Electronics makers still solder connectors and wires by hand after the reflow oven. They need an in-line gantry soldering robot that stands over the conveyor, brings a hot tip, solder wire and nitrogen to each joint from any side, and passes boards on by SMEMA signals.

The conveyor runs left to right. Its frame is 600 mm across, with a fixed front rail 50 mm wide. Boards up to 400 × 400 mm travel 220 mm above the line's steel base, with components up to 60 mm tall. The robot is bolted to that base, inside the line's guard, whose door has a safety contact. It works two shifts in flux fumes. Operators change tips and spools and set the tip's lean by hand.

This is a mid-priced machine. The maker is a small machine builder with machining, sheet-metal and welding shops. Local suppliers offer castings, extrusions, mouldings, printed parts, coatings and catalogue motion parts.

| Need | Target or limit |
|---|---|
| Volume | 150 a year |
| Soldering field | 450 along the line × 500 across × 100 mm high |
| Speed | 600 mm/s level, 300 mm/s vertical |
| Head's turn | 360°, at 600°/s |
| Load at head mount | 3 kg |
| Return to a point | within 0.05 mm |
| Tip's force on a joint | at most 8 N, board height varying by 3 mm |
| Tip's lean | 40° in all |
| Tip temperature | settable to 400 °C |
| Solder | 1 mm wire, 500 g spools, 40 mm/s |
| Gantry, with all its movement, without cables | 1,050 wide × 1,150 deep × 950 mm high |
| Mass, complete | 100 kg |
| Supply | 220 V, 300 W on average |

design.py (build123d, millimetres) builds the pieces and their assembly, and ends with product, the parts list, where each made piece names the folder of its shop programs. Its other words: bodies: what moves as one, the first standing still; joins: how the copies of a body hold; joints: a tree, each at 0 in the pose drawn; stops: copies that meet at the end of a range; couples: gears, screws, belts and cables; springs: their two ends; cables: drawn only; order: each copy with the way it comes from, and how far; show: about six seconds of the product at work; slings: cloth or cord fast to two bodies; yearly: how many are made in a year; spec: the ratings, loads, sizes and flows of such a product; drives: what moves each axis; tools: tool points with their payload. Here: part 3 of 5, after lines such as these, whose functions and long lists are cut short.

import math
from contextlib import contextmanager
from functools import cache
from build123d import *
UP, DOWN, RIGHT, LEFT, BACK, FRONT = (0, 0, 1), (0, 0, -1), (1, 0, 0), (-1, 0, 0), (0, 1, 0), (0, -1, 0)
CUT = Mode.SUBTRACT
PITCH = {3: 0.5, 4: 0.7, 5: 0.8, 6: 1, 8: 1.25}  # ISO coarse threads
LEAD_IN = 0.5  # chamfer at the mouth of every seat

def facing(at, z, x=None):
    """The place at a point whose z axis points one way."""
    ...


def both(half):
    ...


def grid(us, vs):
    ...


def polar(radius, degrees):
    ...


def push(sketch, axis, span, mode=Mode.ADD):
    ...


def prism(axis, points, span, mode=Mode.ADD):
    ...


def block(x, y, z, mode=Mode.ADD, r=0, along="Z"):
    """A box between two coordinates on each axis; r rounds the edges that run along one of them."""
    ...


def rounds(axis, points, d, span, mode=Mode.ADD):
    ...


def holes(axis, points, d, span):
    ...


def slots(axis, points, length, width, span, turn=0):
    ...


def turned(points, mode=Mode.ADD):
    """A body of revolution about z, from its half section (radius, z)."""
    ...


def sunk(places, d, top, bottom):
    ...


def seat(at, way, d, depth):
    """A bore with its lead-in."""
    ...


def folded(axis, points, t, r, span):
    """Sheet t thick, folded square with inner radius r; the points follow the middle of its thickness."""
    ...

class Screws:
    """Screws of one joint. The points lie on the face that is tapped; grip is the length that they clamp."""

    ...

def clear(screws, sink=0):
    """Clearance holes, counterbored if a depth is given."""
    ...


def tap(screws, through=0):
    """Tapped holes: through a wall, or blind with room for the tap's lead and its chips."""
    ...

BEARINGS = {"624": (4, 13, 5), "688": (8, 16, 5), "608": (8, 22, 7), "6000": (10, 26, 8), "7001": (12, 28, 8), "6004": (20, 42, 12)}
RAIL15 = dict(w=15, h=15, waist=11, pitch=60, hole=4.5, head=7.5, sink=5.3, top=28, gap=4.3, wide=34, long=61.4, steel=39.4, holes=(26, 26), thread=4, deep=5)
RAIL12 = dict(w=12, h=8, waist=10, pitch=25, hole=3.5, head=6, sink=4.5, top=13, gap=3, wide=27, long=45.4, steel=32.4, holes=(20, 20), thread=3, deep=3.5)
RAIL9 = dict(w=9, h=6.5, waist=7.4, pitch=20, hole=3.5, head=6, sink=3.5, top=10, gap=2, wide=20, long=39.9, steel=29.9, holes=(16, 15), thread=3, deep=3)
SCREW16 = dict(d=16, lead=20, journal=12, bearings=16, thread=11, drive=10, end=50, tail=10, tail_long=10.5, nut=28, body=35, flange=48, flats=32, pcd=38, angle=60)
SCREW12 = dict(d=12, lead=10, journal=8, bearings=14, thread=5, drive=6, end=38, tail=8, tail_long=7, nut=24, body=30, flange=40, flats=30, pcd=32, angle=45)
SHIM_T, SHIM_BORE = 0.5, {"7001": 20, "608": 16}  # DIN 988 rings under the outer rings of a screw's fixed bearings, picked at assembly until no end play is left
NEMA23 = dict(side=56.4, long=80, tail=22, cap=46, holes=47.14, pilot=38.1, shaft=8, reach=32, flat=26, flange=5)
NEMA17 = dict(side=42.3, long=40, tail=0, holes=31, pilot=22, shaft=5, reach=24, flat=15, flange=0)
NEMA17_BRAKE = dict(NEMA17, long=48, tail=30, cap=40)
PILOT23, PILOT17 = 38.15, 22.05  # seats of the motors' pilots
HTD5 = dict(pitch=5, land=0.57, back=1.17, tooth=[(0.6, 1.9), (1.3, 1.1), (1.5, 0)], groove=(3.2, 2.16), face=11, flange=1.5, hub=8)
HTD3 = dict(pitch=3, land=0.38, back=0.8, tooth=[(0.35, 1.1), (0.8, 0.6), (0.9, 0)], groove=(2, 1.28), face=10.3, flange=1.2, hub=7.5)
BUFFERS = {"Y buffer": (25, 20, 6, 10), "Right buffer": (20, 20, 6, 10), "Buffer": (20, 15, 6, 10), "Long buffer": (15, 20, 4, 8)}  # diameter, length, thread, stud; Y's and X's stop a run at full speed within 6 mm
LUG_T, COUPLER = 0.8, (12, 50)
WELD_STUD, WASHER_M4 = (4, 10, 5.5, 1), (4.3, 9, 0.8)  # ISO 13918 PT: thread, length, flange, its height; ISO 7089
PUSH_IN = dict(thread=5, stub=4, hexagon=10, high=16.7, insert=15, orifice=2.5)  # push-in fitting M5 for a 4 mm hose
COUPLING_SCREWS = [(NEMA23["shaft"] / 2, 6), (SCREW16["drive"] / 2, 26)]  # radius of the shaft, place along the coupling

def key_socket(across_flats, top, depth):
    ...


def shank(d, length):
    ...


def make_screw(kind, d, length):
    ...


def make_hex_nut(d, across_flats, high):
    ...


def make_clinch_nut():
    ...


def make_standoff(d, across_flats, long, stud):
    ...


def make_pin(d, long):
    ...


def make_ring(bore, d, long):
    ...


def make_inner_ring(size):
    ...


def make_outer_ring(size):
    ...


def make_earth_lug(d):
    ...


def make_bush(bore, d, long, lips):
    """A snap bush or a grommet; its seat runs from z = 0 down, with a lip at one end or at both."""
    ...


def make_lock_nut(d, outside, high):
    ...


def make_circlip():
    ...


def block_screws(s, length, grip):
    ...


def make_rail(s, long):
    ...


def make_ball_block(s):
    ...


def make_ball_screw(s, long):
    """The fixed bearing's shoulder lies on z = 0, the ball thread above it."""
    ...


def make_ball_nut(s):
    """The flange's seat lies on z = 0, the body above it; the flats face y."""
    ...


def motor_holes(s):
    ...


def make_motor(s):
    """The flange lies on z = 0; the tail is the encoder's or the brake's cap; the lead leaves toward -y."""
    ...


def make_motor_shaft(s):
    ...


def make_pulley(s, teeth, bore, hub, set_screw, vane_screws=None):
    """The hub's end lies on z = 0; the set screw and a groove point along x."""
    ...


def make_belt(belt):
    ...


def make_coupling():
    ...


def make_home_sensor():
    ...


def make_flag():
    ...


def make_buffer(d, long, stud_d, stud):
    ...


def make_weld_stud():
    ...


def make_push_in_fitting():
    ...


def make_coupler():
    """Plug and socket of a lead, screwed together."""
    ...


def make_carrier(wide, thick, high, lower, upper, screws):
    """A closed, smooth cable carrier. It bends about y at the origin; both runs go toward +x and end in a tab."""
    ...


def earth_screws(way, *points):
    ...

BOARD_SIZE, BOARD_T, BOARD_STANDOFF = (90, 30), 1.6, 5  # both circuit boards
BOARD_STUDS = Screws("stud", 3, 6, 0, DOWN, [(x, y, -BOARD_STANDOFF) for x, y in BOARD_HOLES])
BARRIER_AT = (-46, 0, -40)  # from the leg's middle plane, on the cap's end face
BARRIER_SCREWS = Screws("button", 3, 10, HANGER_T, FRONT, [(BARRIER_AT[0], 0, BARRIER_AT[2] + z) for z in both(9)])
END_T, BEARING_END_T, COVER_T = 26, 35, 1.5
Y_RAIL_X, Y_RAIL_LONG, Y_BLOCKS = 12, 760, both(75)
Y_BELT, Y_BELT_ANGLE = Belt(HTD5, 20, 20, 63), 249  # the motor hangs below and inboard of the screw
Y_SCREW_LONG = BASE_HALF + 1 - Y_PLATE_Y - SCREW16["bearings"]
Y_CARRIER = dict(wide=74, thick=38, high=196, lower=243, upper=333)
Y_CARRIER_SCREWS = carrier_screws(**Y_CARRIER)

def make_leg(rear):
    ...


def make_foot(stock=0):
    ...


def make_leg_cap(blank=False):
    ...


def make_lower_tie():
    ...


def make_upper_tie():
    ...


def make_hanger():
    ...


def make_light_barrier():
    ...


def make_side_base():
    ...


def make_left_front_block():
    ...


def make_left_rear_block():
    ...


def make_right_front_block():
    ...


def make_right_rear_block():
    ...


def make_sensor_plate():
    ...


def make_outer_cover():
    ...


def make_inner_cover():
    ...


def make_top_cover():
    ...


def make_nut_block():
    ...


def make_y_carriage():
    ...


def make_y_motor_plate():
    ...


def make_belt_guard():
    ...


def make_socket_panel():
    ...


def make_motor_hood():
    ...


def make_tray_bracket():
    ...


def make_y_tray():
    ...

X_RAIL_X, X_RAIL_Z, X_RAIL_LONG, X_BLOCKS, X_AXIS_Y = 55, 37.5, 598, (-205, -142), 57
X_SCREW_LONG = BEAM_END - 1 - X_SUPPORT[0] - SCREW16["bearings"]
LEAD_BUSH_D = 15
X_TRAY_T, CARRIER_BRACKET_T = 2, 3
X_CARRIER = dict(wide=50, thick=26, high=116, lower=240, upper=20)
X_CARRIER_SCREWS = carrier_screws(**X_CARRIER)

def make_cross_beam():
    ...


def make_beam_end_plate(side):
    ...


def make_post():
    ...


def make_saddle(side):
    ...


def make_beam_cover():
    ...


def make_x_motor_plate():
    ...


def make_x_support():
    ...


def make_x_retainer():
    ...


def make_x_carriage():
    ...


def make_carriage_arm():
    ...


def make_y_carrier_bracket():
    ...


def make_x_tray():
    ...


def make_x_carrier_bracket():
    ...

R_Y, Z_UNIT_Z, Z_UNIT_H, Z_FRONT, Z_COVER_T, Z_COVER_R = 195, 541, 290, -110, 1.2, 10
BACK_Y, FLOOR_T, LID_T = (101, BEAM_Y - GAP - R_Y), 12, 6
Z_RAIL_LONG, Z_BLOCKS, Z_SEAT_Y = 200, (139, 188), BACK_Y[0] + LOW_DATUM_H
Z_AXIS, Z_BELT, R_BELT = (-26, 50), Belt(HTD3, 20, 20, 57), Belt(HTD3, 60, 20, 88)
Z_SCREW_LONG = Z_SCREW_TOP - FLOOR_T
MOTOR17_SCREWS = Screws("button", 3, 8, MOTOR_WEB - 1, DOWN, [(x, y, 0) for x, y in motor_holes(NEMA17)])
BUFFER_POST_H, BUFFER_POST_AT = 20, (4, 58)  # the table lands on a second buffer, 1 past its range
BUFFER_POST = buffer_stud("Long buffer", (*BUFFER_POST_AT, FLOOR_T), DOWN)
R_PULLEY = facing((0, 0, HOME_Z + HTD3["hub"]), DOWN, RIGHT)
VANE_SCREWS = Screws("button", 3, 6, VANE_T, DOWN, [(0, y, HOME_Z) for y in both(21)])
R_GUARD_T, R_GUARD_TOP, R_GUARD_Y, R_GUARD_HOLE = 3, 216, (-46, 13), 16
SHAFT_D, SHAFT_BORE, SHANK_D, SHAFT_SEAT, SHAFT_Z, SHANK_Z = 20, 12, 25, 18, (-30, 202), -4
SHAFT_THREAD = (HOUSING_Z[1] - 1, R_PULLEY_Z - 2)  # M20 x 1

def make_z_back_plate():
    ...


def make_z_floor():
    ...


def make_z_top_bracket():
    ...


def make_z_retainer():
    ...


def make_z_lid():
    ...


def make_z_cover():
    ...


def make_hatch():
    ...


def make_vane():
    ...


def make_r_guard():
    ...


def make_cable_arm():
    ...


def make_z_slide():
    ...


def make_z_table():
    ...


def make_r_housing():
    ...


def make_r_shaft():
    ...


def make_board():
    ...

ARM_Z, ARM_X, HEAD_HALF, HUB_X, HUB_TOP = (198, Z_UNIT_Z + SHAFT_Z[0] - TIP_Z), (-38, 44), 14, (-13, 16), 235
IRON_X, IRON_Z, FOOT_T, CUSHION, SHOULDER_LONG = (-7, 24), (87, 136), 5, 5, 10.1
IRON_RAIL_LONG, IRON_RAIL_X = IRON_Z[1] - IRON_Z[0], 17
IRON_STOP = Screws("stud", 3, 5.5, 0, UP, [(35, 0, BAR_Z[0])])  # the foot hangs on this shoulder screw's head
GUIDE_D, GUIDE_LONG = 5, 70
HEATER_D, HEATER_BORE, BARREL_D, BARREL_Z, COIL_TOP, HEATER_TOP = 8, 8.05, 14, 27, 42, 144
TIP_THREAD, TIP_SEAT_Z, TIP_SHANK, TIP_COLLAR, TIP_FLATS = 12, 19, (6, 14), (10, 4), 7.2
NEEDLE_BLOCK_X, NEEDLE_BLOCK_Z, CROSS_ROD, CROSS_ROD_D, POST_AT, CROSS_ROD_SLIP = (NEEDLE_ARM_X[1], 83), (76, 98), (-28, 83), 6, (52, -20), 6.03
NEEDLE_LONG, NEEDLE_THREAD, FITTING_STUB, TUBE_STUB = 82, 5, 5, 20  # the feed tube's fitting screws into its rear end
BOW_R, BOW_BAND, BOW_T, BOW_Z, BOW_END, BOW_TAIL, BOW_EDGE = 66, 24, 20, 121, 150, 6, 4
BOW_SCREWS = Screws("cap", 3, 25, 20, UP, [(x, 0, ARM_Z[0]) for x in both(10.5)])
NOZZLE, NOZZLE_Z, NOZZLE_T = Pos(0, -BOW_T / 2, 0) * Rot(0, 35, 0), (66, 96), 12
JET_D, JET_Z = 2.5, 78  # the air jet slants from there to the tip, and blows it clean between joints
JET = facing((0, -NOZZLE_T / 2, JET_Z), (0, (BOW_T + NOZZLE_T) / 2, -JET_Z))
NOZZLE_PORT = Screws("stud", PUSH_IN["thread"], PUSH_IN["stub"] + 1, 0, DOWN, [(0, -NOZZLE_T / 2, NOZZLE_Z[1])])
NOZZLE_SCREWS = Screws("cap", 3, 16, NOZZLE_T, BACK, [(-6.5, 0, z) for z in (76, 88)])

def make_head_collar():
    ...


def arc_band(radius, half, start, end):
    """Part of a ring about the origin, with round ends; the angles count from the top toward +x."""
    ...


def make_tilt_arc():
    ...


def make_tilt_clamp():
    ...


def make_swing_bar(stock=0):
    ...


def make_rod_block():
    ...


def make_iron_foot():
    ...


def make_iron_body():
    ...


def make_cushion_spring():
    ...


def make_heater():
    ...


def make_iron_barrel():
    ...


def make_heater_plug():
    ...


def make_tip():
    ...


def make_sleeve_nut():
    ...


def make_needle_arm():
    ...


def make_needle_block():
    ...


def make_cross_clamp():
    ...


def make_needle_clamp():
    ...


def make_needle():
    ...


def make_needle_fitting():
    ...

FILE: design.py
def bow_outline():
    """The bow before its top is cut flat."""
    with BuildSketch() as shape:
        add(Pos(0, BOW_Z) * arc_band(BOW_R, BOW_BAND / 2, 0, BOW_END))
        with Locations((-BOW_TAIL / 2, BOW_Z + BOW_R)):
            SlotCenterToCenter(BOW_TAIL, BOW_BAND)
    return shape.sketch


def make_bow(edge=BOW_EDGE):
    with BuildPart() as bow:  # reaches round the iron and carries the air nozzle
        push(bow_outline(), "Y", both(BOW_T / 2))
        if edge:
            fillet([e for e in bow.edges() if abs(e.center().Y) > BOW_T / 2 - 0.01], edge)
        block((-BOW_R, 18), both(BOW_T), (BOW_Z + 30, ARM_Z[0] - BOW_SCREWS.grip), CUT, r=4.5, along="Y")  # seats the screw heads
        block(both(BOW_R), both(BOW_T), (ARM_Z[0], ARM_Z[1]), CUT)
        holes("Z", [(0, 0)], SHAFT_BORE, (BOW_Z + 40, ARM_Z[0]))
        clear(BOW_SCREWS)
        tap(NOZZLE_SCREWS.at(NOZZLE))
    return bow.part


def make_gas_nozzle(outlet=True):
    low, high = NOZZLE_Z
    with BuildPart() as nozzle:
        prism("Y", [(-11, high, 2), (6, high, 0.5), (6, low + 6), (3, low), (-3, low), (-11, low + 6, 3)], (-NOZZLE_T, 0))
        tap(NOZZLE_PORT)
        bore = NOZZLE_PORT.d - PITCH[NOZZLE_PORT.d]
        holes("Z", [(0, -NOZZLE_T / 2)], bore, (JET_Z - 1, high))
        if outlet:
            with Locations(facing((0, -NOZZLE_T / 2, JET_Z - 1.4), DOWN)):
                Cone(bore / 2, 0, 0.8, mode=CUT)  # the drill's point
            sunk([JET], JET_D, JET_Z - low + 2, 0)
        clear(NOZZLE_SCREWS)
    return nozzle.part


# ---------------------------------------------------------------- wire feeder: origin on its plate's face, behind the wheels' nip
FEEDER = Pos(-129, 225, 660)
FEEDER_X, FEEDER_Z, FEEDER_T, WIRE_Y, WIRE_D = (-42, 40), (-44, 116), 6, -17, 1
FEEDER_DEEP = R_Y + BACK_Y[0] - FEEDER.position.Y
FEEDER_POSTS = grid((-32, 31), (-35, 95))
FEEDER_STUDS = Screws("stud", 4, 8, 0, BACK, [(x, FEEDER_DEEP, z) for x, z in FEEDER_POSTS])
FEEDER_SCREWS = Screws("button", 4, 12, FEEDER_T, BACK, [(x, FEEDER_T, z) for x, z in FEEDER_POSTS])
FEEDER_COVER_LAP = 10.5  # on the Z back plate; its edge passes the heads of the beam cover's screws
FEEDER_COVER_SCREWS = Screws("button", 3, 6, COVER_T, LEFT, [(FEEDER_X[1] - COVER_T, FEEDER_DEEP + 6, z) for z in (-20, 80)])
WHEEL_D, WHEEL_Y, WHEEL_HUB, WHEEL_SET_Y = 17, (-24, -2), (14, -12), -7
WHEEL_X, ROLLER_X = (WHEEL_D + WIRE_D) / 2, -(BEARINGS["624"][1] + WIRE_D) / 2
FEED_MOTOR = facing((WHEEL_X, FEEDER_T, 0), FRONT, LEFT)
FEED_ROTOR = facing((WHEEL_X, FEEDER_T, 0), FRONT, RIGHT)
FEED_MOTOR_SCREWS = Screws("button", 3, 8, FEEDER_T - 2, DOWN, MOTOR17_SCREWS.points)
FRAME_X, FRAME_Z, FRAME_DEEP, FRAME_WINDOW = (-37, 33), (-25, 26), 30, ((-31, 27), both(16))
FRAME_SCREWS = Screws("cap", 3, 35, FRAME_DEEP, BACK, [(x, 0, z) for x, z in grid((-32, 29), both(21))])
GUIDE_TUBE, FEED_BORE = (4, 2.4, 16), 1.2  # the feed tube is 0.2 wider than its wire, and is changed with it: 1.3 of lost motion in its bends
PIVOT, LEVER_Y, LEVER_HALF, LEVER_END = (-11, 10.5), (-10, -0.2), 4.5, -29.3  # a bell crank; the window's wall is its stop
TAB_W, TAB_T, TAB_OUT = 8, 4, 42  # lifted by the thumb, it opens the nip
ROLLER_SCREW = Screws("button", 4, 12, BEARINGS["624"][2], BACK, [(ROLLER_X, WIRE_Y + BEARINGS["624"][2] / 2, 0)])
PINCH_Y, PINCH_SPRING = sum(LEVER_Y) / 2, (5, 0.7)
PINCH_X, PINCH_SPRING_Z = -25, (LEVER_HALF - 2.5, FRAME_WINDOW[1][1])  # its screw is set from above
PINCH_COILS, PINCH_FREE, PIVOT_BORE, TUBE_PRESS, GROMMET = 8, 18.5, 4.05, 3.98, (3.5, 6.5)  # 3.3 N/mm: 20 N on the wire, as set
PINCH_RANGE = (-5.4, 6.4)  # from the roller on the bare wheel to the window's wall: wire of 0.3 to 2
PINCH_FITTED = PINCH_SPRING_Z[1] - PINCH_SPRING_Z[0]
OUTLET_Z, OUTLET_EAR, TUBE_END_Z = (-53, FRAME_Z[0]), 7, -203
OUTLET_SCREWS = Screws("cap", 3, 12, OUTLET_EAR, UP, [(x, WIRE_Y, FRAME_Z[0]) for x in both(18.5)])
SPARE_HOLES = [(-8, 103), (23, 77), (31, 57), (31, 32)]  # M3, for fittings
WIRE_SENSOR_Z, SENSOR_LEAD_Z = 81, 62
WIRE_SENSOR_SCREWS = Screws("cap", 3, 16, 11, BACK, [(x, 0, WIRE_SENSOR_Z) for x in both(10)])
SPOOL_Z, SPOOL_D, SPOOL_BORE, SPOOL_Y, SPOOL_FLANGE, SPOOL_PLATE_T = 166, 68, 19, (-57, 3), 3, 4
SPOOL, COIL_D = facing((0, 0, SPOOL_Z), FRONT, RIGHT), (40, 58)
SPOOL_PLATE_SCREWS = Screws("button", 3, 10, FEEDER_T, BACK, [(x, FEEDER_T, 110) for x in (-12, 23)])
SPINDLE_SCREW = Screws("cap", 6, 16, SPOOL_PLATE_T, FRONT, [(0, FEEDER_T, SPOOL_Z)])
# A light spring presses the felt on the spool: 1.7 N on the wire unwinds it
FELT_D, FELT_T, SPINDLE_NECK, SPINDLE_STUD, BRAKE_WASHER = 37, 3, 10, 6, (10.5, 30, 2.5)
BRAKE_SPRING, BRAKE_COILS, BRAKE_FITTED, BRAKE_FREE = (13, 0.9), 3, 9, 13  # 1.1 N/mm
BRAKE_SEAT = FELT_T + BRAKE_WASHER[2] - SPOOL_Y[0]
KNOB_D, KNOB_T, KNOB_POCKET = 27, 16, 8
KNOB_SEAT = BRAKE_SEAT + BRAKE_FITTED  # the floor of its pocket stops on the spindle's shoulder
KNOB_SCREWS = [Screws("thumb", 3, 12, 1.5, (*polar(-1, a), 0), [(*polar(KNOB_D / 2, a), (KNOB_T + KNOB_POCKET) / 2)]) for a in (270, 55)]


def make_feeder_plate():
    with BuildPart() as plate:
        prism("Y", [(FEEDER_X[0], FEEDER_Z[0], 1), (FEEDER_X[1], FEEDER_Z[0], 1), (FEEDER_X[1], FEEDER_Z[1], 1), (FEEDER_X[0], FEEDER_Z[1], 1)], (0, FEEDER_T))
        slots("Y", [(32, 104)], 12, 5, (0, FEEDER_T))
        seat((WHEEL_X, FEEDER_T, 0), FRONT, PILOT17, FEEDER_T)
        holes("Y", [(0, SENSOR_LEAD_Z)], GROMMET[1], (0, FEEDER_T))  # for the wire sensor's lead
        holes("Y", [PIVOT, *SPARE_HOLES], 3, (0, FEEDER_T))
        clear(FEED_MOTOR_SCREWS.at(FEED_MOTOR), 2)
        for screws in (FEEDER_SCREWS, SPOOL_PLATE_SCREWS):
            clear(screws)
        for screws in (FRAME_SCREWS, WIRE_SENSOR_SCREWS):
            tap(screws, through=FEEDER_T)
    return plate.part


def make_feeder_cover():
    t, x, (low, high) = COVER_T, FEEDER_X[1] - COVER_T / 2, FEEDER_Z
    with BuildPart() as cover:
        folded("Y", [(FEEDER_X[0] + 6, low + t / 2), (x, low + t / 2), (x, high - t / 2), (FEEDER_X[0] + 6, high - t / 2)], t, 1, (FEEDER_T + SPOOL_PLATE_T + 0.5, FEEDER_DEEP + FEEDER_COVER_LAP))
        clear(FEEDER_COVER_SCREWS)
    return cover.part


def make_roller_frame():
    with BuildPart() as frame:
        block(FRAME_X, (-FRAME_DEEP, 0), FRAME_Z, r=2, along="Y")
        block(FRAME_WINDOW[0], (-FRAME_DEEP, 0), FRAME_WINDOW[1], CUT, r=4.5, along="Y")
        holes("Z", [(0, WIRE_Y)], TUBE_PRESS, FRAME_Z)
        holes("Z", [(PINCH_X, PINCH_Y)], 6, (0, FRAME_Z[1]))
        clear(FRAME_SCREWS)
        tap(OUTLET_SCREWS)
    return frame.part


def make_pinch_lever():
    (x, z), r = PIVOT, LEVER_HALF
    with BuildPart() as lever:
        prism("Y", [(x - r, z + r, 4), (x + r, z + r, 4), (-2.5, 3, 4), (-2.5, -r, 4), (LEVER_END, -r, 1), (LEVER_END, r, 1), (x - r, r, 5.5)], LEVER_Y)
        block((LEVER_END, LEVER_END + TAB_W), (-TAB_OUT, LEVER_Y[0]), (-r, TAB_T - r), r=1, along="Y")
        rounds("Y", [(ROLLER_X, 0)], 6.5, (ROLLER_SCREW.points[0][1], LEVER_Y[0]))
        holes("Y", [PIVOT], PIVOT_BORE, LEVER_Y)
        holes("Z", [(PINCH_X, PINCH_Y)], PINCH_SPRING[0] + 0.5, (PINCH_SPRING_Z[0], r))
        tap(ROLLER_SCREW, through=LEVER_Y[1] - ROLLER_SCREW.points[0][1])
    return lever.part


def make_pinch_spring():
    outer, wire = PINCH_SPRING
    return make_ring(outer - 2 * wire, outer, PINCH_FITTED)


def make_shoulder_screw():
    with BuildPart() as screw:
        turned([*shank(IRON_STOP.d, IRON_STOP.length), (2, 0), (2, SHOULDER_LONG), (3.5, SHOULDER_LONG), (3.5, 13), (0, 13)])
        key_socket(2, 13, 2)
    return screw.part


def make_pinch_screw():
    with BuildPart() as screw:
        turned([(0, -3), (1.7, -3), (1.7, 0), (3, 0), (3, 10), (0, 10)])
        key_socket(3, 10, 3)
    return screw.part


def wheel_section():
    (front, rear), (hub, step), r = [FEEDER_T - y for y in WHEEL_Y], WHEEL_HUB, WHEEL_D / 2
    return [(2.51, rear), (hub / 2, rear), (hub / 2, FEEDER_T - step), (r, FEEDER_T - step), (r, front - LEAD_IN), (r - LEAD_IN, front), (2.51, front)]


def make_feed_wheel():
    with BuildPart() as wheel:  # its rim is knurled and hardened
        turned(wheel_section())
        holes("X", [(0, FEEDER_T - WHEEL_SET_Y)], 3, (0, WHEEL_D))
    return wheel.part


def make_outlet_block():
    (low, high), ear = OUTLET_Z, OUTLET_Z[1] - OUTLET_EAR
    with BuildPart() as outlet:
        prism("Y", [(-12, low, 1), (12, low, 1), (12, ear, 3.5), (22, ear), (22, high), (-22, high), (-22, ear), (-12, ear, 3.5)], (2 - FRAME_DEEP, 0))
        holes("Z", [(0, WIRE_Y)], GUIDE_TUBE[0] + 0.1, OUTLET_Z)  # it centres on the guide tube's end
        holes("Z", [(0, WIRE_Y)], 6, (low, low + 7))
        holes("Z", [(0, WIRE_Y)], 5, (low, low + 10))
        clear(OUTLET_SCREWS)
    return outlet.part


def make_guide_tube():
    (d, bore, long), mouth = GUIDE_TUBE, 1.6
    with BuildPart() as tube:
        turned([(mouth, 0), (d / 2, 0), (d / 2, long), (mouth, long), (bore / 2, long - 1.5), (bore / 2, 1.5)])
    return tube.part


def make_tube_fitting():
    with BuildPart() as fitting:  # its mouth is a funnel
        turned([(2.3, -5), (3, -5), (3, 0), (6.5, 0), (6.5, 7), (4.5, 9), (4.5, 13), (2, 13), (2, 1), (FEED_BORE / 2, 1)])
    return fitting.part


def make_wire_sensor():
    with BuildPart() as sensor:
        block(both(14), (-11, 0), both(7), r=2, along="Y")
        block(both(4), (WIRE_Y, -11), both(7))
        rounds("Z", [(0, WIRE_Y)], 12, both(10))
        holes("Z", [(0, WIRE_Y)], 3, both(10))
        clear(WIRE_SENSOR_SCREWS.at(Pos(0, 0, -WIRE_SENSOR_Z)))
    return sensor.part


def make_spool_plate():
    (left, right), span = FEEDER_X, (FEEDER_T, FEEDER_T + SPOOL_PLATE_T)
    with BuildPart() as plate:
        prism("Y", [(left, 103, 2), (right, 103, 2), (right, SPOOL_Z + 10, 9), (left, SPOOL_Z + 10, 9)], span)
        for x in (left, right):
            block((x - 8, x + 8), span, (126, 138), CUT, r=2, along="Y")
        holes("Y", [(x, 123) for x in both(24)], 4.5, span)
        tap(SPOOL_PLATE_SCREWS, through=SPOOL_PLATE_T)
        clear(SPINDLE_SCREW)
    return plate.part


def spindle_section():
    r, neck, stud, rear, front, end = SPOOL_BORE / 2 - 0.25, SPINDLE_NECK / 2, SPINDLE_STUD / 2 - 0.02, -SPOOL_Y[1], -SPOOL_Y[0] - 3, KNOB_SEAT + KNOB_T - KNOB_POCKET - 1
    return [(0, -FEEDER_T), (13, -FEEDER_T), (13, rear), (r, rear), (r, front - LEAD_IN), (r - LEAD_IN, front), (neck, front), (neck, KNOB_SEAT), (stud, KNOB_SEAT), (stud, end - LEAD_IN), (stud - LEAD_IN, end), (0, end)]


def make_spindle():
    with BuildPart() as spindle:
        turned(spindle_section())
        tap(SPINDLE_SCREW.at(SPOOL.inverse()))
    return spindle.part


def make_spool():
    r, long, t = SPOOL_D / 2, SPOOL_Y[1] - SPOOL_Y[0], SPOOL_FLANGE
    with BuildPart() as spool:
        turned([(SPOOL_BORE / 2, 0), (r, 0, 1), (r, t, 1), (COIL_D[0] / 2, t), (COIL_D[0] / 2, long - t), (r, long - t, 1), (r, long, 1), (SPOOL_BORE / 2, long)])
    return spool.part


def knob_section():
    pocket, bore = BRAKE_SPRING[0] / 2 + 0.3, SPINDLE_STUD / 2 + 0.025
    return [(pocket, 0), (KNOB_D / 2 - LEAD_IN, 0), (KNOB_D / 2, LEAD_IN), (KNOB_D / 2, KNOB_T - 1), (KNOB_D / 2 - 1, KNOB_T), (bore, KNOB_T), (bore, KNOB_POCKET), (pocket, KNOB_POCKET)]


def make_spool_knob():
    with BuildPart() as knob:
        turned(knob_section())
        for screws in KNOB_SCREWS:
            sunk(screws.faces, screws.d, 1, 1 - KNOB_D / 2)
    return knob.part


def make_brake_spring():
    outer, wire = BRAKE_SPRING
    return make_ring(outer - 2 * wire, outer, BRAKE_FITTED)


# ---------------------------------------------------------------- the two boxes: origin on the floor, under the middle of the front
CASE_T, CASE_FLANGE, PILOT_D = 1.2, 16, 2.3
CONTROL = dict(half=94, z=(8, 414), deep=330)
GAS = dict(half=58, z=(3, 329), deep=220)
CONTROL_AT, GAS_AT = Pos(-673, 299, 0) * Rot(0, 0, 16), Pos(-907, 322, 0) * Rot(0, 0, 18)
HANDLE_SPAN, HANDLE_Z, HANDLE_OUT, HANDLE_BAR = 124, (26, 392), 32, (10, 18)
STOP_AT, BREAKER_AT, BREAKER, KEY_AT = (35, 344), (-38, 341), (40, 50, 62), (0, 155)
PANEL_AT, PANEL = (0, 224), (118, 80, 55)
VENTS, VENT = [(32 * (i - 1.5), 46.5 + 6.4 * k) for i, k in grid(range(4), range(14))], (19, 3.2)
LINKS = {"Motor": 9, "Encoder": 14, "Signal": 12, "Head": 15, "Iron": 5}  # the gantry's five cables and their pins; no plug fits another's socket
PORTS = {"Line": 10, "Pendant": 7}
CONTROL_SOCKETS = {**{name: (50, 122 + 32 * k) for k, name in enumerate(LINKS)}, **{name: (14, 154 + 32 * k) for k, name in enumerate([*PORTS, "Network", "USB"])}}  # on the rear
CONTROL_GAS_SOCKET, INLET_AT, FAN_AT, FAN = (50, 90), (50, 45), (38, 345), (80, 25, 71.5)
RACK_T, RACK_GAP, RACK_Y, RACK_TOP = 4, 6, (20, 308), 398
RACK_X = CASE_T + RACK_GAP + RACK_T - CONTROL["half"]  # the mounting plate's face
MODULES = {"Supply 48 V": ((225, 41, 124), [(160, 52)]), "Supply 24 V": ((160, 32, 97), [(200, 95)]), "Fuse block": ((60, 24, 50), [(80, 95)]), "Heater generator": ((160, 45, 100), [(200, 140)]),
           "Inrush limiter": ((60, 36, 60), [(80, 140)]), "Stepper driver": ((112, 34, 76), [(130, 192), (250, 192), (130, 236), (250, 236), (130, 278)]), "Brake chopper": ((112, 34, 60), [(250, 278)]),
           "Contactor": ((66, 45, 60), [(106, 322), (174, 322)]), "Safety relay": ((100, 24, 90), [(258, 322)]), "Motion computer": ((170, 50, 70), [(175, 372)])}
MODULE_EAR, MODULE_EAR_T = 11, 2
GAS_BUTTONS, GAS_VALVES, GAS_PORTS = [(x, 296) for x in (-30, 0, 30)], [(x, 110) for x in both(23.5)], grid((0, 26), (42, 63))
GAS_SOCKET, GAS_FUSE, GAS_REAR_PORTS, GAS_REAR_SOCKET = (-31, 46), (-31, 67.5), [(25, 90), (25, 60), (25, 30), (-20, 30)], (-20, 60)  # nitrogen in, air in, nitrogen out, air out
METER_X, METER_Z, METER_WINDOW = 23.5, (135, 265), 23
BLANK_WINDOW, BLANK_T = ((-36, 36), (78, 97)), 3
BLANK_SCREWS = Screws("button", 3, 5, CASE_T, BACK, [(x, CASE_T, 87) for x in both(42)])
PLINTH_H, PLINTH_T = 28, 3
PLINTH_SCREWS = Screws("tapping", 2.9, 9.5, PLINTH_T, BACK, [(x, 0, 20) for x in both(42)])
GAS_FRONT_SCREWS = Screws("tapping", 2.9, 6.5, 0, BACK, [(x, 0, z) for x, z in (*grid(both(42), (318,)), *grid((48,), (127, 212)))])

SOLENOID_SCREWS = [Screws("button", 3, 6, CASE_T, FRONT, [(x, GAS["deep"] - CASE_T, z) for z in (150, 180)]) for x in both(METER_X)]
RACK_SCREWS = Screws("button", 4, 6, CASE_T, UP, [(RACK_X + 16, y, CONTROL["z"][0] + CASE_T) for y in (60, 165, 270)])
RACK_POSTS = grid((30, 298), (168, 386))  # standoffs brace it to the side wall
RACK_STUDS = Screws("stud", 4, 6, 0, RIGHT, [(RACK_X - RACK_T, y, z) for y, z in RACK_POSTS])
RACK_WALL_SCREWS = Screws("button", 4, 6, CASE_T, RIGHT, [(CASE_T - CONTROL["half"], y, z) for y, z in RACK_POSTS])
EARTH_SCREWS = earth_screws(LEFT, *[(RACK_X, 240 - 38 * k, 25) for k in range(6)])  # the inlet's earth has the first to itself, the gantry's the last
EARTH_STUDS = {"rear": facing((0, CONTROL["deep"] - CASE_T, 104), FRONT, RIGHT), "hood": facing((20, 200, CONTROL["z"][1] - CASE_T), DOWN, BACK),
               "base": facing((10, 45, CONTROL["z"][0] + CASE_T), UP, BACK), "front": facing((36, CASE_T, 155), BACK, UP)}
FAN_SCREWS = Screws("button", 4, 10, CASE_T, FRONT, [(FAN_AT[0] + x, CONTROL["deep"] - CASE_T, FAN_AT[1] + z) for x, z in grid(both(FAN[2] / 2), both(FAN[2] / 2))])
INLET_SCREWS = Screws("tapping", 2.9, 9.5, 3, FRONT, [(INLET_AT[0] + x, CONTROL["deep"], INLET_AT[1]) for x in both(20)])
BREAKER_SCREWS = Screws("button", 3, 8, CASE_T, BACK, [(BREAKER_AT[0], CASE_T, BREAKER_AT[1] + z) for z in both(BREAKER[1] / 2 + 5)])


def handle_screws(z):
    return Screws("button", 4, 10, CASE_T, FRONT, [(x, 0, z) for x in both(HANDLE_SPAN / 2)])


def meter_screws(side):
    return Screws("button", 3, 8, CASE_T, BACK, [(side * 34, CASE_T, z) for z in (METER_Z[0] - 8, METER_Z[1] + 8)])


def module_screws(size, y, z):
    return Screws("button", 4, 6, MODULE_EAR_T, LEFT, [(RACK_X, y + dy, z) for dy in both(size[0] / 2 - MODULE_EAR / 2)])


def shell_screws(case, side):
    """The screws of the hood (side 1: top and right) or the base (side -1): those in its wall, and those in its top or floor."""
    ys, (low, high), t = (10, case["deep"] - 10), case["z"], CASE_T
    return (Screws("tapping", 2.9, 6.5, t, (-side, 0, 0), [(side * (case["half"] - t), y, z) for y, z in grid(ys, (low + 40, high - 40))]),
            Screws("tapping", 2.9, 6.5, t, (0, 0, -side), [(x, y, high - t if side > 0 else low + t) for x, y in grid(both(case["half"] - 35), ys)]))


def case_feet(case):
    return [Pos(x, y, case["z"][0]) for x, y in grid(both(case["half"] - 20), (32, case["deep"] - 32))]


def case_panel(case, rear):
    """A front or rear panel with four flanges; gives the span of its face in y."""
    t, x, (low, high) = CASE_T, case["half"] - 1.5 * CASE_T, case["z"]
    face, tip = (case["deep"] - t / 2, case["deep"] - CASE_FLANGE) if rear else (t / 2, CASE_FLANGE)
    folded("Z", [(-x, tip), (-x, face), (x, face), (x, tip)], t, t, (low + 3 * t, high - 3 * t))
    folded("X", [(tip, low + 1.5 * t), (face, low + 1.5 * t), (face, high - 1.5 * t), (tip, high - 1.5 * t)], t, t, both(case["half"] - 3 * t))
    for screws in (*shell_screws(case, 1), *shell_screws(case, -1)):
        sunk(screws.faces, PILOT_D, 0, -t)
    return face - t / 2, face + t / 2


def make_shell(case, side):
    t, x, (low, high) = CASE_T, side * (case["half"] - CASE_T / 2), case["z"][::side]
    with BuildPart() as shell:
        folded("Y", [(x, low + side * (t + 0.3)), (x, high - side * t / 2), (-side * case["half"], high - side * t / 2)], t, t, (0, case["deep"]))
        for screws in shell_screws(case, side):
            clear(screws)
        if case is CONTROL and side < 0:
            clear(RACK_SCREWS)
            clear(RACK_WALL_SCREWS)
    return shell.part


def window(at, size, span):
    block([at[0] + x for x in both(size[0] / 2)], span, [at[1] + z for z in both(size[1] / 2)], CUT, r=0.5, along="Y")


def make_control_front():
    with BuildPart() as panel:
        span = case_panel(CONTROL, False)
        slots("Y", VENTS, *VENT, span)
        holes("Y", [STOP_AT], 22.4, span)
        holes("Y", [KEY_AT], 16.3, span)
        window(BREAKER_AT, [v + 0.6 for v in BREAKER], span)
        window(PANEL_AT, [v - 5.4 for v in PANEL], span)
        for screws in (BREAKER_SCREWS, *[handle_screws(z) for z in HANDLE_Z]):
            clear(screws)
    return panel.part


def make_control_rear():
    with BuildPart() as panel:
        span = case_panel(CONTROL, True)
        holes("Y", list(CONTROL_SOCKETS.values()), 20.4, span)
        holes("Y", [CONTROL_GAS_SOCKET], 16.3, span)
        window(INLET_AT, (28, 32), span)
        slots("Y", [(FAN_AT[0], FAN_AT[1] + 8 * k) for k in range(-3, 4)], 58, 5, span)
        clear(FAN_SCREWS)
        sunk(INLET_SCREWS.faces, PILOT_D, 0, -CASE_T)
    return panel.part


def make_rack():
    t, x, z = RACK_T, RACK_X - RACK_T / 2, CONTROL["z"][0] + CASE_T + RACK_T / 2
    with BuildPart() as rack:
        folded("Y", [(x, RACK_TOP), (x, z), (RACK_X + 26, z)], t, t, RACK_Y)
        for screws in (RACK_SCREWS, RACK_STUDS, EARTH_SCREWS):
            tap(screws, through=t)
        for size, places in MODULES.values():
            for y, z in places:
                tap(module_screws(size, y, z), through=t)
    return rack.part


def make_module(size):
    long, wide, high = size
    with BuildPart() as module:
        block((0, MODULE_EAR_T), both(long / 2), both(wide / 2))
        block((0, high), both(long / 2 - MODULE_EAR), both(wide / 2), r=1.5, along="Y")
        clear(module_screws(size, 0, 0).at(Pos(-RACK_X, 0, 0)))
    return module.part


def make_handle():
    x, (t, high) = HANDLE_SPAN / 2, HANDLE_BAR
    with BuildPart() as handle:
        folded("Z", [(-x, 0), (-x, t / 2 - HANDLE_OUT), (x, t / 2 - HANDLE_OUT), (x, 0)], t, 3, both(high / 2))
        tap(handle_screws(0))
    return handle.part


def make_stop_head():
    with BuildPart() as head:
        turned([(0, 3), (8, 3), (8, 16), (22, 16), (22, 24, 4), (0, 27)])
    return head.part


def make_stop_body():
    with BuildPart() as body:
        turned([(0, -45), (11, -45), (11, 0), (33, 0), (33, 20), (30, 20), (26, 3), (0, 3)])
    return body.part


def make_breaker():
    wide, high, deep = BREAKER
    with BuildPart() as breaker:
        block(both(wide / 2), (-4, deep), both(high / 2), r=1, along="Y")
        block(both(wide / 2), (CASE_T, deep), both(high / 2 + 10))
        block((-15, -5), (-6, -4), (3, 19))
        block((-1, 15), (-11, -4), (8, 14), r=2, along="X")
        sunk(BREAKER_SCREWS.at(Pos(-BREAKER_AT[0], 0, -BREAKER_AT[1])).faces, 3, 0, -8)
    return breaker.part


PANEL_KEYS, PANEL_DISPLAYS = [(-22, 20), (-22, -13), (46, 19), (46, 6), (46, -14), (46, -27)], [(15, 12), (15, -20)]


def make_panel_meter():
    wide, high, deep = PANEL
    with BuildPart() as meter:
        block(both(wide / 2), (-2.5, 0), both(high / 2), r=3, along="Y")
        block(both(wide / 2 - 3), (0, deep), both(high / 2 - 3), r=1, along="Y")
        for at in PANEL_DISPLAYS:
            window(at, (40, 20), (-2.5, -1))
    return meter.part


def make_meter_frame():
    wide, high, _ = PANEL
    with BuildPart() as frame:  # slides over the meter's case and ratchets against the panel
        block(both(wide / 2 + 1), (CASE_T, CASE_T + 12), both(high / 2 + 1), r=3, along="Y")
        block(both(wide / 2 - 3), (0, 20), both(high / 2 - 3), CUT, r=1, along="Y")
    return frame.part


def make_tile(wide, high, thick):
    with BuildPart() as tile:
        block(both(wide / 2), (-thick, 0), both(high / 2), r=1, along="Y")
    return tile.part


def make_fan():
    side, deep, pitch = FAN
    with BuildPart() as fan:
        block(both(side / 2), (-deep, 0), both(side / 2), r=4, along="Y")
        holes("Y", [(0, 0)], side - 4, (-deep, 0))
        rounds("Y", [(0, 0)], 32, (2 - deep, 0))
        block(both(side / 2), (-3, 0), both(2))
        block(both(2), (-3, 0), both(side / 2))
        holes("Y", grid(both(pitch / 2), both(pitch / 2)), 4, (-deep, 0))
    return fan.part


def make_inlet():
    with BuildPart() as inlet:
        block(both(25), (0, 3), both(18), r=6, along="Y")
        block(both(13.7), (-40, 0), both(15.7), r=1, along="Y")
        block(both(12), (-13, 3), (-4, 12), CUT, r=2, along="Y")
        clear(INLET_SCREWS.at(Pos(-INLET_AT[0], -CONTROL["deep"], -INLET_AT[1])))
    return inlet.part


def make_gas_front():
    with BuildPart() as panel:
        span = case_panel(GAS, False)
        holes("Y", [*GAS_BUTTONS, GAS_SOCKET], 16.3, span)
        holes("Y", [*GAS_VALVES, *GAS_PORTS, GAS_FUSE], 12.4, span)
        for side in (-1, 1):
            window((side * METER_X, sum(METER_Z) / 2), (METER_WINDOW, METER_Z[1] - METER_Z[0]), span)
            clear(meter_screws(side))
        block(BLANK_WINDOW[0], span, BLANK_WINDOW[1], CUT, r=0.5, along="Y")
        clear(BLANK_SCREWS)
        sunk(PLINTH_SCREWS.faces + GAS_FRONT_SCREWS.faces, PILOT_D, 0, -CASE_T)
    return panel.part


def make_gas_rear():
    with BuildPart() as panel:
        span = case_panel(GAS, True)
        holes("Y", GAS_REAR_PORTS, 12.4, span)
        holes("Y", [GAS_REAR_SOCKET], 16.3, span)
        for screws in SOLENOID_SCREWS:
            clear(screws)
    return panel.part


def make_blank():
    with BuildPart() as blank:
        block(both(47), (CASE_T, CASE_T + BLANK_T), (BLANK_WINDOW[1][0] - 2, BLANK_WINDOW[1][1] + 2), r=2, along="Y")
        tap(BLANK_SCREWS, through=BLANK_T)
    return blank.part


def make_plinth():
    with BuildPart() as plinth:
        block(both(GAS["half"]), (-PLINTH_T, 0), (0.5, PLINTH_H), r=1.5, along="Y")
        clear(PLINTH_SCREWS)
    return plinth.part


METER_BARS, METER_KNOB_Z = [168 + 14.7 * k for k in range(7)], 148


def make_flow_meter():
    low, high = METER_Z
    with BuildPart() as meter:
        block(both(15.5), (CASE_T, 28), (low - 13, high + 13), r=1, along="Y")
        holes("Y", grid(both(34 - METER_X), (low - 8, high + 8)), 3, (CASE_T, 9))
        holes("Y", [(0, METER_KNOB_Z)], 8, (CASE_T, 12))
    return meter.part


def make_meter_knob():
    with BuildPart() as knob:
        with BuildSketch():
            RegularPolygon(11, 6, rotation=30)
        extrude(amount=5)
        rounds("Z", [(0, 0)], 13, (5, 16))
        rounds("Z", [(0, 0)], 8, (-8, 0))
    return knob.part


def make_solenoid():
    with BuildPart() as valve:
        block(both(11), (-45, 0), (-22, 22), r=2, along="Y")
        block(both(10), (-40, -12), (22, 52), r=3)
        holes("Y", [(0, z) for z in both(15)], 3, (-7, 0))
    return valve.part


def make_rubber_foot(high):
    with BuildPart() as foot:
        turned([(0, 0), (0, -high), (9, -high, 1), (11, 0)])
    return foot.part


# ---------------------------------------------------------------- the list of pieces
PIECES, MAKERS = {}, {}
STEEL, SHEET, ALU, ALU_SHEET, EXTRUDED = "mild steel S235", "steel DC01", "aluminium 6061-T6", "aluminium 5052-H32", "aluminium 6063-T6"
WHITE, GREY, SILVER, BLACK, BRIGHT = "#eaebed paint", "#c6c7c9 paint", "anodised aluminium", "black plastic", "ground steel"
STANDARDS = {"cap": ("Cap screw", "ISO4762 M"), "button": ("Button screw", "ISO7380 M"), "set": ("Set screw", "ISO4026 M"), "tapping": ("Tapping screw", "TAPPING ")}


def made(name, material, finish, make, *sizes, **more):
    PIECES[name], MAKERS[name] = dict(folder=name.lower().replace(" ", "_"), material=material, finish=finish, **more), (make, sizes)


def bought(name, what, material, finish, grams, make, *sizes, **more):
    PIECES[name], MAKERS[name] = dict(bought=what, material=material, finish=finish, grams=grams, **more), (make, sizes)


def standard(name, what, make, *sizes, **more):
    PIECES[name], MAKERS[name] = dict(bought=what, **more), (make, sizes)
    return name


def thread(male, d, start, end, pitch=None):
    return {"male": male, "d": d, "pitch": pitch or PITCH[d], "from": list(start), "to": list(end)}


def on_axis(male, d, low, high, pitch=None):
    return [thread(male, d, (0, 0, high), (0, 0, low), pitch)]


def tapped(screws, depth):
    return [thread(False, screws.d, face.position, (face * Pos(0, 0, -depth)).position) for face in screws.faces]


def screw_piece(kind, d, length):
    if kind == "thumb":
        name = f"Thumb screw M{d}x{length}"
        bought(name, f"knurled thumb screw DIN 653 M{d} x {length}", "stainless steel 303", "stainless steel", d, make_screw, kind, d, length, threads=on_axis(True, d, -length, 0))
        return name
    name, norm = STANDARDS[kind]
    return standard(f"{name} {'' if kind == 'tapping' else 'M'}{d}x{length}", f"{norm}{d}x{length}", make_screw, kind, d, length, finish="blackened steel" if kind in ("set", "tapping") else "stainless steel")


made("Foot", STEEL, WHITE, make_foot)
made("Front leg", STEEL, WHITE, make_leg, False)
made("Rear leg", STEEL, WHITE, make_leg, True)
made("Leg cap", STEEL, WHITE, make_leg_cap)
made("Lower tie", STEEL, WHITE, make_lower_tie)
made("Upper tie", SHEET, WHITE, make_upper_tie)
made("Hanger", STEEL, GREY, make_hanger)
made("Side base", EXTRUDED, SILVER, make_side_base)
made("Left front block", ALU, SILVER, make_left_front_block)
made("Left rear block", ALU, SILVER, make_left_rear_block)
made("Right front block", ALU, SILVER, make_right_front_block)
made("Right rear block", ALU, SILVER, make_right_rear_block)
made("Sensor plate", ALU_SHEET, SILVER, make_sensor_plate)
made("Outer cover", ALU_SHEET, WHITE, make_outer_cover)
made("Inner cover", ALU_SHEET, WHITE, make_inner_cover)
made("Top cover", ALU_SHEET, WHITE, make_top_cover)
made("Nut block", ALU, SILVER, make_nut_block)
made("Y carriage", ALU, SILVER, make_y_carriage)
made("Y motor plate", ALU, SILVER, make_y_motor_plate)
made("Belt guard", "PA12", "#dcdddf plastic", make_belt_guard)
made("Socket panel", SHEET, "zinc steel", make_socket_panel)
made("Junction board", "FR4", BLACK, make_board)
made("Motor hood", SHEET, GREY, make_motor_hood)
made("Tray bracket", SHEET, GREY, make_tray_bracket)
made("Y tray", SHEET, GREY, make_y_tray)
made("Flag", SHEET, "zinc steel", make_flag)
made("Left saddle", ALU, SILVER, make_saddle, -1)
made("Right saddle", ALU, SILVER, make_saddle, 1)
made("Post", ALU, SILVER, make_post)
made("Cross beam", EXTRUDED, SILVER, make_cross_beam)
made("Left end plate", ALU, SILVER, make_beam_end_plate, -1)
made("Right end plate", ALU, SILVER, make_beam_end_plate, 1)
made("Beam cover", SHEET, WHITE, make_beam_cover)
made("X motor plate", ALU, SILVER, make_x_motor_plate)
made("X support", ALU, SILVER, make_x_support)
made("X retainer", STEEL, "zinc steel", make_x_retainer)
made("X carriage", ALU, SILVER, make_x_carriage)
made("Carriage arm", ALU, SILVER, make_carriage_arm)
made("Y carrier bracket", STEEL, GREY, make_y_carrier_bracket)
made("X tray", SHEET, GREY, make_x_tray)
made("X carrier bracket", STEEL, GREY, make_x_carrier_bracket)
made("Z back plate", ALU, SILVER, make_z_back_plate)
made("Z floor", ALU, SILVER, make_z_floor)
made("Z top bracket", ALU, SILVER, make_z_top_bracket)
made("Z retainer", SHEET, "zinc steel", make_z_retainer)
made("Z lid", ALU, SILVER, make_z_lid)
made("Z cover", SHEET, WHITE, make_z_cover)
made("Hatch", SHEET, "#77787b paint", make_hatch)
made("Z slide", ALU, SILVER, make_z_slide)
made("Z table", ALU, SILVER, make_z_table)
made("R housing", ALU, SILVER, make_r_housing)
made("R shaft", "stainless steel 303", "stainless steel", make_r_shaft, threads=on_axis(True, SHAFT_D, *SHAFT_THREAD, 1))
made("Terminal board", "FR4", BLACK, make_board)
made("Vane", SHEET, "zinc steel", make_vane)
made("R guard", ALU_SHEET, SILVER, make_r_guard)
made("Cable arm", SHEET, "zinc steel", make_cable_arm)
made("Head collar", ALU, SILVER, make_head_collar)
made("Tilt arc", ALU, SILVER, make_tilt_arc)
made("Tilt clamp", STEEL, "zinc steel", make_tilt_clamp)
made("Swing bar", ALU, SILVER, make_swing_bar)
made("Rod block", ALU, SILVER, make_rod_block)
made("Iron foot", ALU, SILVER, make_iron_foot)
made("Iron body", ALU, SILVER, make_iron_body)
made("Cushion spring", "stainless steel 304", "stainless steel", make_cushion_spring)
made("Sleeve nut", "stainless steel 303", "stainless steel", make_sleeve_nut, threads=on_axis(False, TIP_THREAD, TIP_SEAT_Z - 2, BARREL_Z, 1))
made("Needle arm", ALU, SILVER, make_needle_arm)
made("Needle block", ALU, SILVER, make_needle_block)
made("Cross clamp", ALU, SILVER, make_cross_clamp)
made("Needle clamp", ALU, SILVER, make_needle_clamp)
made("Bow", ALU, "black anodised aluminium", make_bow)
made("Gas nozzle", ALU, SILVER, make_gas_nozzle)
made("Feeder plate", ALU, SILVER, make_feeder_plate)
made("Feeder cover", SHEET, GREY, make_feeder_cover)
made("Roller frame", ALU, SILVER, make_roller_frame)
made("Pinch lever", ALU, SILVER, make_pinch_lever)
made("Pinch spring", "stainless steel 304", "stainless steel", make_pinch_spring)
made("Feed wheel", "stainless steel 420", "stainless steel", make_feed_wheel)
made("Outlet block", ALU, SILVER, make_outlet_block)
made("Spool plate", ALU_SHEET, SILVER, make_spool_plate)
made("Spindle", ALU, SILVER, make_spindle)
made("Brake spring", "stainless steel 304", "stainless steel", make_brake_spring)
made("Spool knob", ALU, SILVER, make_spool_knob)
made("Control base", SHEET, WHITE, make_shell, CONTROL, -1)
made("Control hood", SHEET, WHITE, make_shell, CONTROL, 1)
made("Control front", SHEET, WHITE, make_control_front)
made("Control rear", SHEET, WHITE, make_control_rear)
made("Rack", ALU_SHEET, "aluminium", make_rack)
made("Gas base", SHEET, "#dedfe1 paint", make_shell, GAS, -1)
made("Gas hood", SHEET, "#dedfe1 paint", make_shell, GAS, 1)
made("Gas front", SHEET, "#dedfe1 paint", make_gas_front)
made("Gas rear", SHEET, "#dedfe1 paint", make_gas_rear)
made("Blank", ALU_SHEET, GREY, make_blank)
made("Plinth", ALU_SHEET, GREY, make_plinth)

for axis, s, long, grams in (("Y", RAIL15, Y_RAIL_LONG, (1100, 180)), ("X", RAIL15, X_RAIL_LONG, (867, 180)), ("Z", RAIL12, Z_RAIL_LONG, (130, 54)), ("Iron", RAIL9, IRON_RAIL_LONG, (19, 26))):
    what = f"profile rail size {s['w']}, {long} long, with {'a preloaded long ball block' if s is RAIL9 else 'two ball blocks'}"
    bought(f"{axis} rail", what, "bearing steel", BRIGHT, grams[0], make_rail, s, long)
    bought(f"{axis} ball block", what, "bearing steel", BRIGHT, grams[1], make_ball_block, s, threads=tapped(block_screws(s, 0, 0), s["deep"]))
for axis, s, long, grams in (("Y", SCREW16, Y_SCREW_LONG, (1190, 200)), ("X", SCREW16, X_SCREW_LONG, (810, 200)), ("Z", SCREW12, Z_SCREW_LONG, (200, 125))):
    what = f"ball screw and preloaded nut {s['d']} x {s['lead']}, nut {s['nut']} with flange {s['flange']}, thread {long} long, C5, ends machined"
    bought(f"{axis} ball screw", what, "bearing steel", BRIGHT, grams[0], make_ball_screw, s, long, threads=on_axis(True, s["journal"], -s["bearings"] - s["thread"], 1 - s["bearings"], 1))
    bought(f"{axis} ball nut", what, "bearing steel", BRIGHT, grams[1], make_ball_nut, s)
for name, s, what, grams in (("Axis motor", NEMA23, "closed-loop stepper motor NEMA 23, 2.2 N m, 4 A, shaft 8 x 32, with 1000-line encoder", (1176, 24)),
                             ("Z motor", NEMA17_BRAKE, "stepper motor NEMA 17, 0.55 N m, 2 A, with power-off brake 24 V 0.5 N m", (572, 8)),
                             ("Small motor", NEMA17, "stepper motor NEMA 17, 0.42 N m, 1.7 A", (277, 8))):
    threads = [] if s["flange"] else tapped(Screws("cap", 3, 0, 0, DOWN, [(x, y, 0) for x, y in motor_holes(s)]), 4.5)
    bought(name, what, "steel", "#2a2b2d paint", grams[0], make_motor, s, threads=threads)
    bought(f"{name} shaft", what, "steel", BRIGHT, grams[1], make_motor_shaft, s)
PULLEYS = {"Y screw pulley": (HTD5, 20, SCREW16["drive"], 24, 4), "Y motor pulley": (HTD5, 20, NEMA23["shaft"], 24, 4), "Z screw pulley": (HTD3, 20, SCREW12["drive"], 14, 3),
           "Small pulley": (HTD3, 20, NEMA17["shaft"], 14, 3), "R pulley": (HTD3, 60, SHAFT_SEAT, 28, 4)}
for name, (s, teeth, bore, hub, set_screw) in PULLEYS.items():
    vane = VANE_SCREWS.at(R_PULLEY.inverse()) if name == "R pulley" else None
    threads = [thread(False, set_screw, (hub / 2, 0, s["hub"] / 2), (bore / 2, 0, s["hub"] / 2))] + (tapped(vane, 7) if vane else [])
    bought(name, f"timing pulley HTD {s['pitch']}M, {teeth} teeth, for a 9 mm belt, bore {bore}", "aluminium", "aluminium", round((teeth * s["pitch"]) ** 2 / 340), make_pulley, s, teeth, bore, hub, set_screw, vane, threads=threads)
for axis, belt in (("Y", Y_BELT), ("Z", Z_BELT), ("R", R_BELT)):
    long = belt.teeth * belt.s["pitch"]
    bought(f"{axis} belt", f"timing belt HTD {belt.s['pitch']}M, 9 wide, endless, {long} long, {belt.teeth} teeth", "rubber", "black rubber", round(long * belt.s["pitch"] / 150), make_belt, belt, flexible=True)
for size in BEARINGS:
    for name, make, grams in ((f"Inner ring {size}", make_inner_ring, 9), (f"Outer ring {size}", make_outer_ring, 14)):
        if size == "7001":
            bought(name, "angular-contact ball bearing 7001, 12 x 28 x 8, sealed, matched for a preloaded pair", "bearing steel", BRIGHT, grams, make, size)
        else:
            standard(name, f"BEARING {size}", make, size)
for size, bore in SHIM_BORE.items():
    outside = BEARINGS[size][1]
    bought(f"Shim {size}", f"shim ring {bore} x {outside} x {SHIM_T}, steel, DIN 988", "steel", "steel", round((outside**2 - bore**2) / 325, 1), make_ring, bore, outside - 0.1, SHIM_T)
for d, outside, high in ((SCREW12["journal"], 14, SCREW12["thread"]), (SCREW16["journal"], 21, 8), (SHAFT_D, 30, 5)):
    bought(f"Lock nut M{d}", f"slotted bearing lock nut M{d} x 1, self-locking", "steel", "blackened steel", round(d * d / 25), make_lock_nut, d, outside, high, threads=on_axis(False, d, 0, high, 1))
for d, across_flats, high in ((12, 14, 2), (16, 19, 2.5), (20, 24, 3), (22, 25, 3)):
    bought(f"Panel nut M{d}", f"thin panel nut M{d}x1, hexagon {across_flats}", "brass", "nickel", round((0.866 * across_flats**2 - 0.785 * d * d) * high / 118, 1), make_hex_nut, d, across_flats, high, threads=on_axis(False, d, 0, high, 1))
standard("Nut M4", "ISO4032 M4", make_hex_nut, 4, 7, 3.2)
standard("Washer M4", "ISO7089 M4", make_ring, *WASHER_M4)
standard("Clinch nut", "CLINCH M4", make_clinch_nut)
standard("Guide rod", f"ISO2338 {GUIDE_D}x{GUIDE_LONG}", make_pin, GUIDE_D, GUIDE_LONG)
standard("Cross rod", f"ISO2338 {CROSS_ROD_D}x40", make_pin, CROSS_ROD_D, 40)
standard("Control foot", f"FOOT 22x{CONTROL['z'][0]}", make_rubber_foot, CONTROL["z"][0])
standard("Gas foot", f"FOOT 22x{GAS['z'][0]}", make_rubber_foot, GAS["z"][0])
bought("Circlip", "shaft circlip DIN 471 10 x 1, groove 9.6 x 1.1", "spring steel", "blackened steel", 0.4, make_circlip, flexible=True)
bought("Coupling", "double disc coupling 32 x 32, bores 8 and 10, 4 N m, takes 0.15 mm of offset", "aluminium", "aluminium", 55, make_coupling, threads=[thread(False, 4, (16, 0, z), (r, 0, z)) for r, z in COUPLING_SCREWS])
for name, (d, long, stud_d, stud) in BUFFERS.items():
    bought(name, f"polyurethane end buffer {d} x {long}, 90 Shore A, stud M{stud_d} x {stud}", "TPU", "black rubber", round(d * d * long / 700), make_buffer, d, long, stud_d, stud, threads=on_axis(True, stud_d, -stud, 0))
bought("Coupler", f"keyed in-line plug and socket, {COUPLER[0]} across, with screw lock, 5 A", "PA6", BLACK, 14, make_coupler)
bought("Home sensor", "slotted photo sensor, 5 mm gap, 24 V NPN, with lead", "PC", BLACK, 6, make_home_sensor)
bought("Light barrier", "diffuse photoelectric sensor 24 V NPN, background suppression, range set from 30 to 300 mm, with lead", "ABS", "#b4b6b9 plastic", 40, make_light_barrier, threads=tapped(BARRIER_SCREWS.at(Pos(*BARRIER_AT).inverse()), 7))
bought("Y carrier", "closed cable carrier 74 x 38, bend 196 high, with end brackets", "PA6", "#dfe0e2 plastic", 520, make_carrier, *Y_CARRIER.values(), Y_CARRIER_SCREWS, flexible=True)
bought("X carrier", "closed cable carrier 50 x 26, bend 116 high, with end brackets", "PA6", "#dfe0e2 plastic", 210, make_carrier, *X_CARRIER.values(), X_CARRIER_SCREWS, flexible=True)
for name, d, across_flats, long, stud in (("Board standoff", 3, 5.5, BOARD_STANDOFF, BOARD_STUDS.length), ("Feeder standoff", 4, 7, FEEDER_DEEP - FEEDER_T, FEEDER_STUDS.length),
                                          ("Buffer standoff", 4, 10, BUFFER_POST_H, BUFFER_POST.length), ("Rack standoff", 4, 7, RACK_GAP, RACK_STUDS.length)):
    bought(name, f"hexagon standoff M{d} x {long:g}, male and female", "brass", "nickel", round(long * across_flats**2 / 150, 1), make_standoff, d, across_flats, long, stud,
           threads=on_axis(True, d, -stud, 0) + on_axis(False, d, long - min(2.5 * d, long - 1), long))
IRON = "high-frequency soldering heater 48 V 150 W with type K thermocouple, nitrogen duct, earthed sleeve and plug"
bought("Iron barrel", IRON, "stainless steel 304", "stainless steel", 30, make_iron_barrel)
bought("Heater", IRON, "stainless steel 304", "stainless steel", 20, make_heater, threads=on_axis(True, TIP_THREAD, TIP_SEAT_Z, BARREL_Z + 0.5, 1))
bought("Heater plug", IRON, "PPS-GF40", "#c9cacc plastic", 3, make_heater_plug)
bought("Tip", "soldering tip, copper plated with iron and chromium, 1.6 point, shank 6, collar with two gas flats", "copper", "nickel", 8, make_tip)
bought("Nozzle fitting", "push-in pneumatic fitting M5, 4 mm tube, straight, 10 bar", "brass", "nickel", 7.7, make_push_in_fitting, threads=on_axis(True, PUSH_IN["thread"], -PUSH_IN["stub"], 0))
bought("Earth stud", "weld stud M4 x 10, ISO 13918 PT, steel 4.8, copper plated", STEEL, "copper plated steel", 0.9, make_weld_stud, threads=on_axis(True, WELD_STUD[0], 2, WELD_STUD[1]))
for d in (3, 4):
    bought(f"Earth lug M{d}", f"toothed earth lug with lock washer M{d}, crimped", "brass", "tin", d / 8, make_earth_lug, d)
bought("Shaft bush", "ribbed push-in cable bush for a 12 bore, 10.4 inside", "PA6", BLACK, 0.5, make_bush, 10.4, SHAFT_BORE + 0.08, 8, 1)
bought("Lead bush", f"ribbed push-in cable bush for a {LEAD_BUSH_D} hole, 12.5 inside", "PA6", BLACK, 0.4, make_bush, 12.5, LEAD_BUSH_D + 0.08, CARRIER_BRACKET_T, 1)
bought("Grommet", "rubber grommet for a 6.5 hole in a 6 wall", "rubber", "black rubber", 0.3, make_bush, *GROMMET, FEEDER_T, 2)
bought("Guard grommet", f"rubber grommet for a {R_GUARD_HOLE} hole in a {R_GUARD_T} wall", "rubber", "black rubber", 0.9, make_bush, SHAFT_BORE, R_GUARD_HOLE, R_GUARD_T, 2)
bought("Needle", f"solder wire guide needle, bore 1.4, shank 5, with an M{NEEDLE_THREAD} socket", "stainless steel 304", "stainless steel", 9, make_needle, threads=on_axis(False, NEEDLE_THREAD, NEEDLE_LONG - FITTING_STUB - 0.5, NEEDLE_LONG))
bought("Guide tube", "ground wire guide bush 4 m6 x 16, bore 2.4, both mouths coned", "stainless steel 420", "stainless steel", 1, make_guide_tube)
FEED_TUBE = f"solder feed tube set for 1 mm wire: PTFE tube 4 x {FEED_BORE}, 600 long, with crimped end fittings M6 and M{NEEDLE_THREAD}"
bought("Feed tube", FEED_TUBE, "PTFE", "#c4c5c7 plastic", 4, make_ring, FEED_BORE, GUIDE_TUBE[0], OUTLET_Z[0] - 1 - TUBE_END_Z)
bought("Feed tube end", FEED_TUBE, "PTFE", "#c4c5c7 plastic", 0.5, make_ring, FEED_BORE, GUIDE_TUBE[0], TUBE_STUB)
bought("Needle fitting", FEED_TUBE, "brass", "nickel", 2.4, make_needle_fitting, threads=on_axis(True, NEEDLE_THREAD, -FITTING_STUB, 0))
bought("Tube fitting", FEED_TUBE, "brass", "nickel", 7, make_tube_fitting, threads=on_axis(True, 6, -5, 0))
bought("Wire sensor", "inductive ring sensor, bore 3, 24 V NPN, with lead", "PBT-GF30", "#b4b6b9 plastic", 20, make_wire_sensor)
bought("Shoulder screw", "shoulder screw 4 x 10, M3", "stainless steel 303", "stainless steel", 2, make_shoulder_screw, threads=on_axis(True, 3, -5.5, 0))
bought("Pinch screw", "set screw with dog point ISO 4028 M6 x 10", "steel", "blackened steel", 2, make_pinch_screw, threads=on_axis(True, 6, 0, 10))
SOLDER = "solder wire Sn96.5Ag3Cu0.5, 1 mm, 500 g on its spool"
bought("Spool", SOLDER, "PP", "#1fae2c plastic", 30, make_spool)
bought("Wire coil", SOLDER, "tin", "#d5d7d9 paint", 500, make_ring, *COIL_D, SPOOL_Y[1] - SPOOL_Y[0] - 2 * SPOOL_FLANGE)
bought("Felt washer", f"felt washer {FELT_D} x {BRAKE_WASHER[0]} x {FELT_T}", "felt", "black felt", 1, make_ring, BRAKE_WASHER[0], FELT_D, FELT_T)
bought("Brake washer", "large washer ISO 7093 M10, steel", "steel", "blackened steel", 12, make_ring, *BRAKE_WASHER)
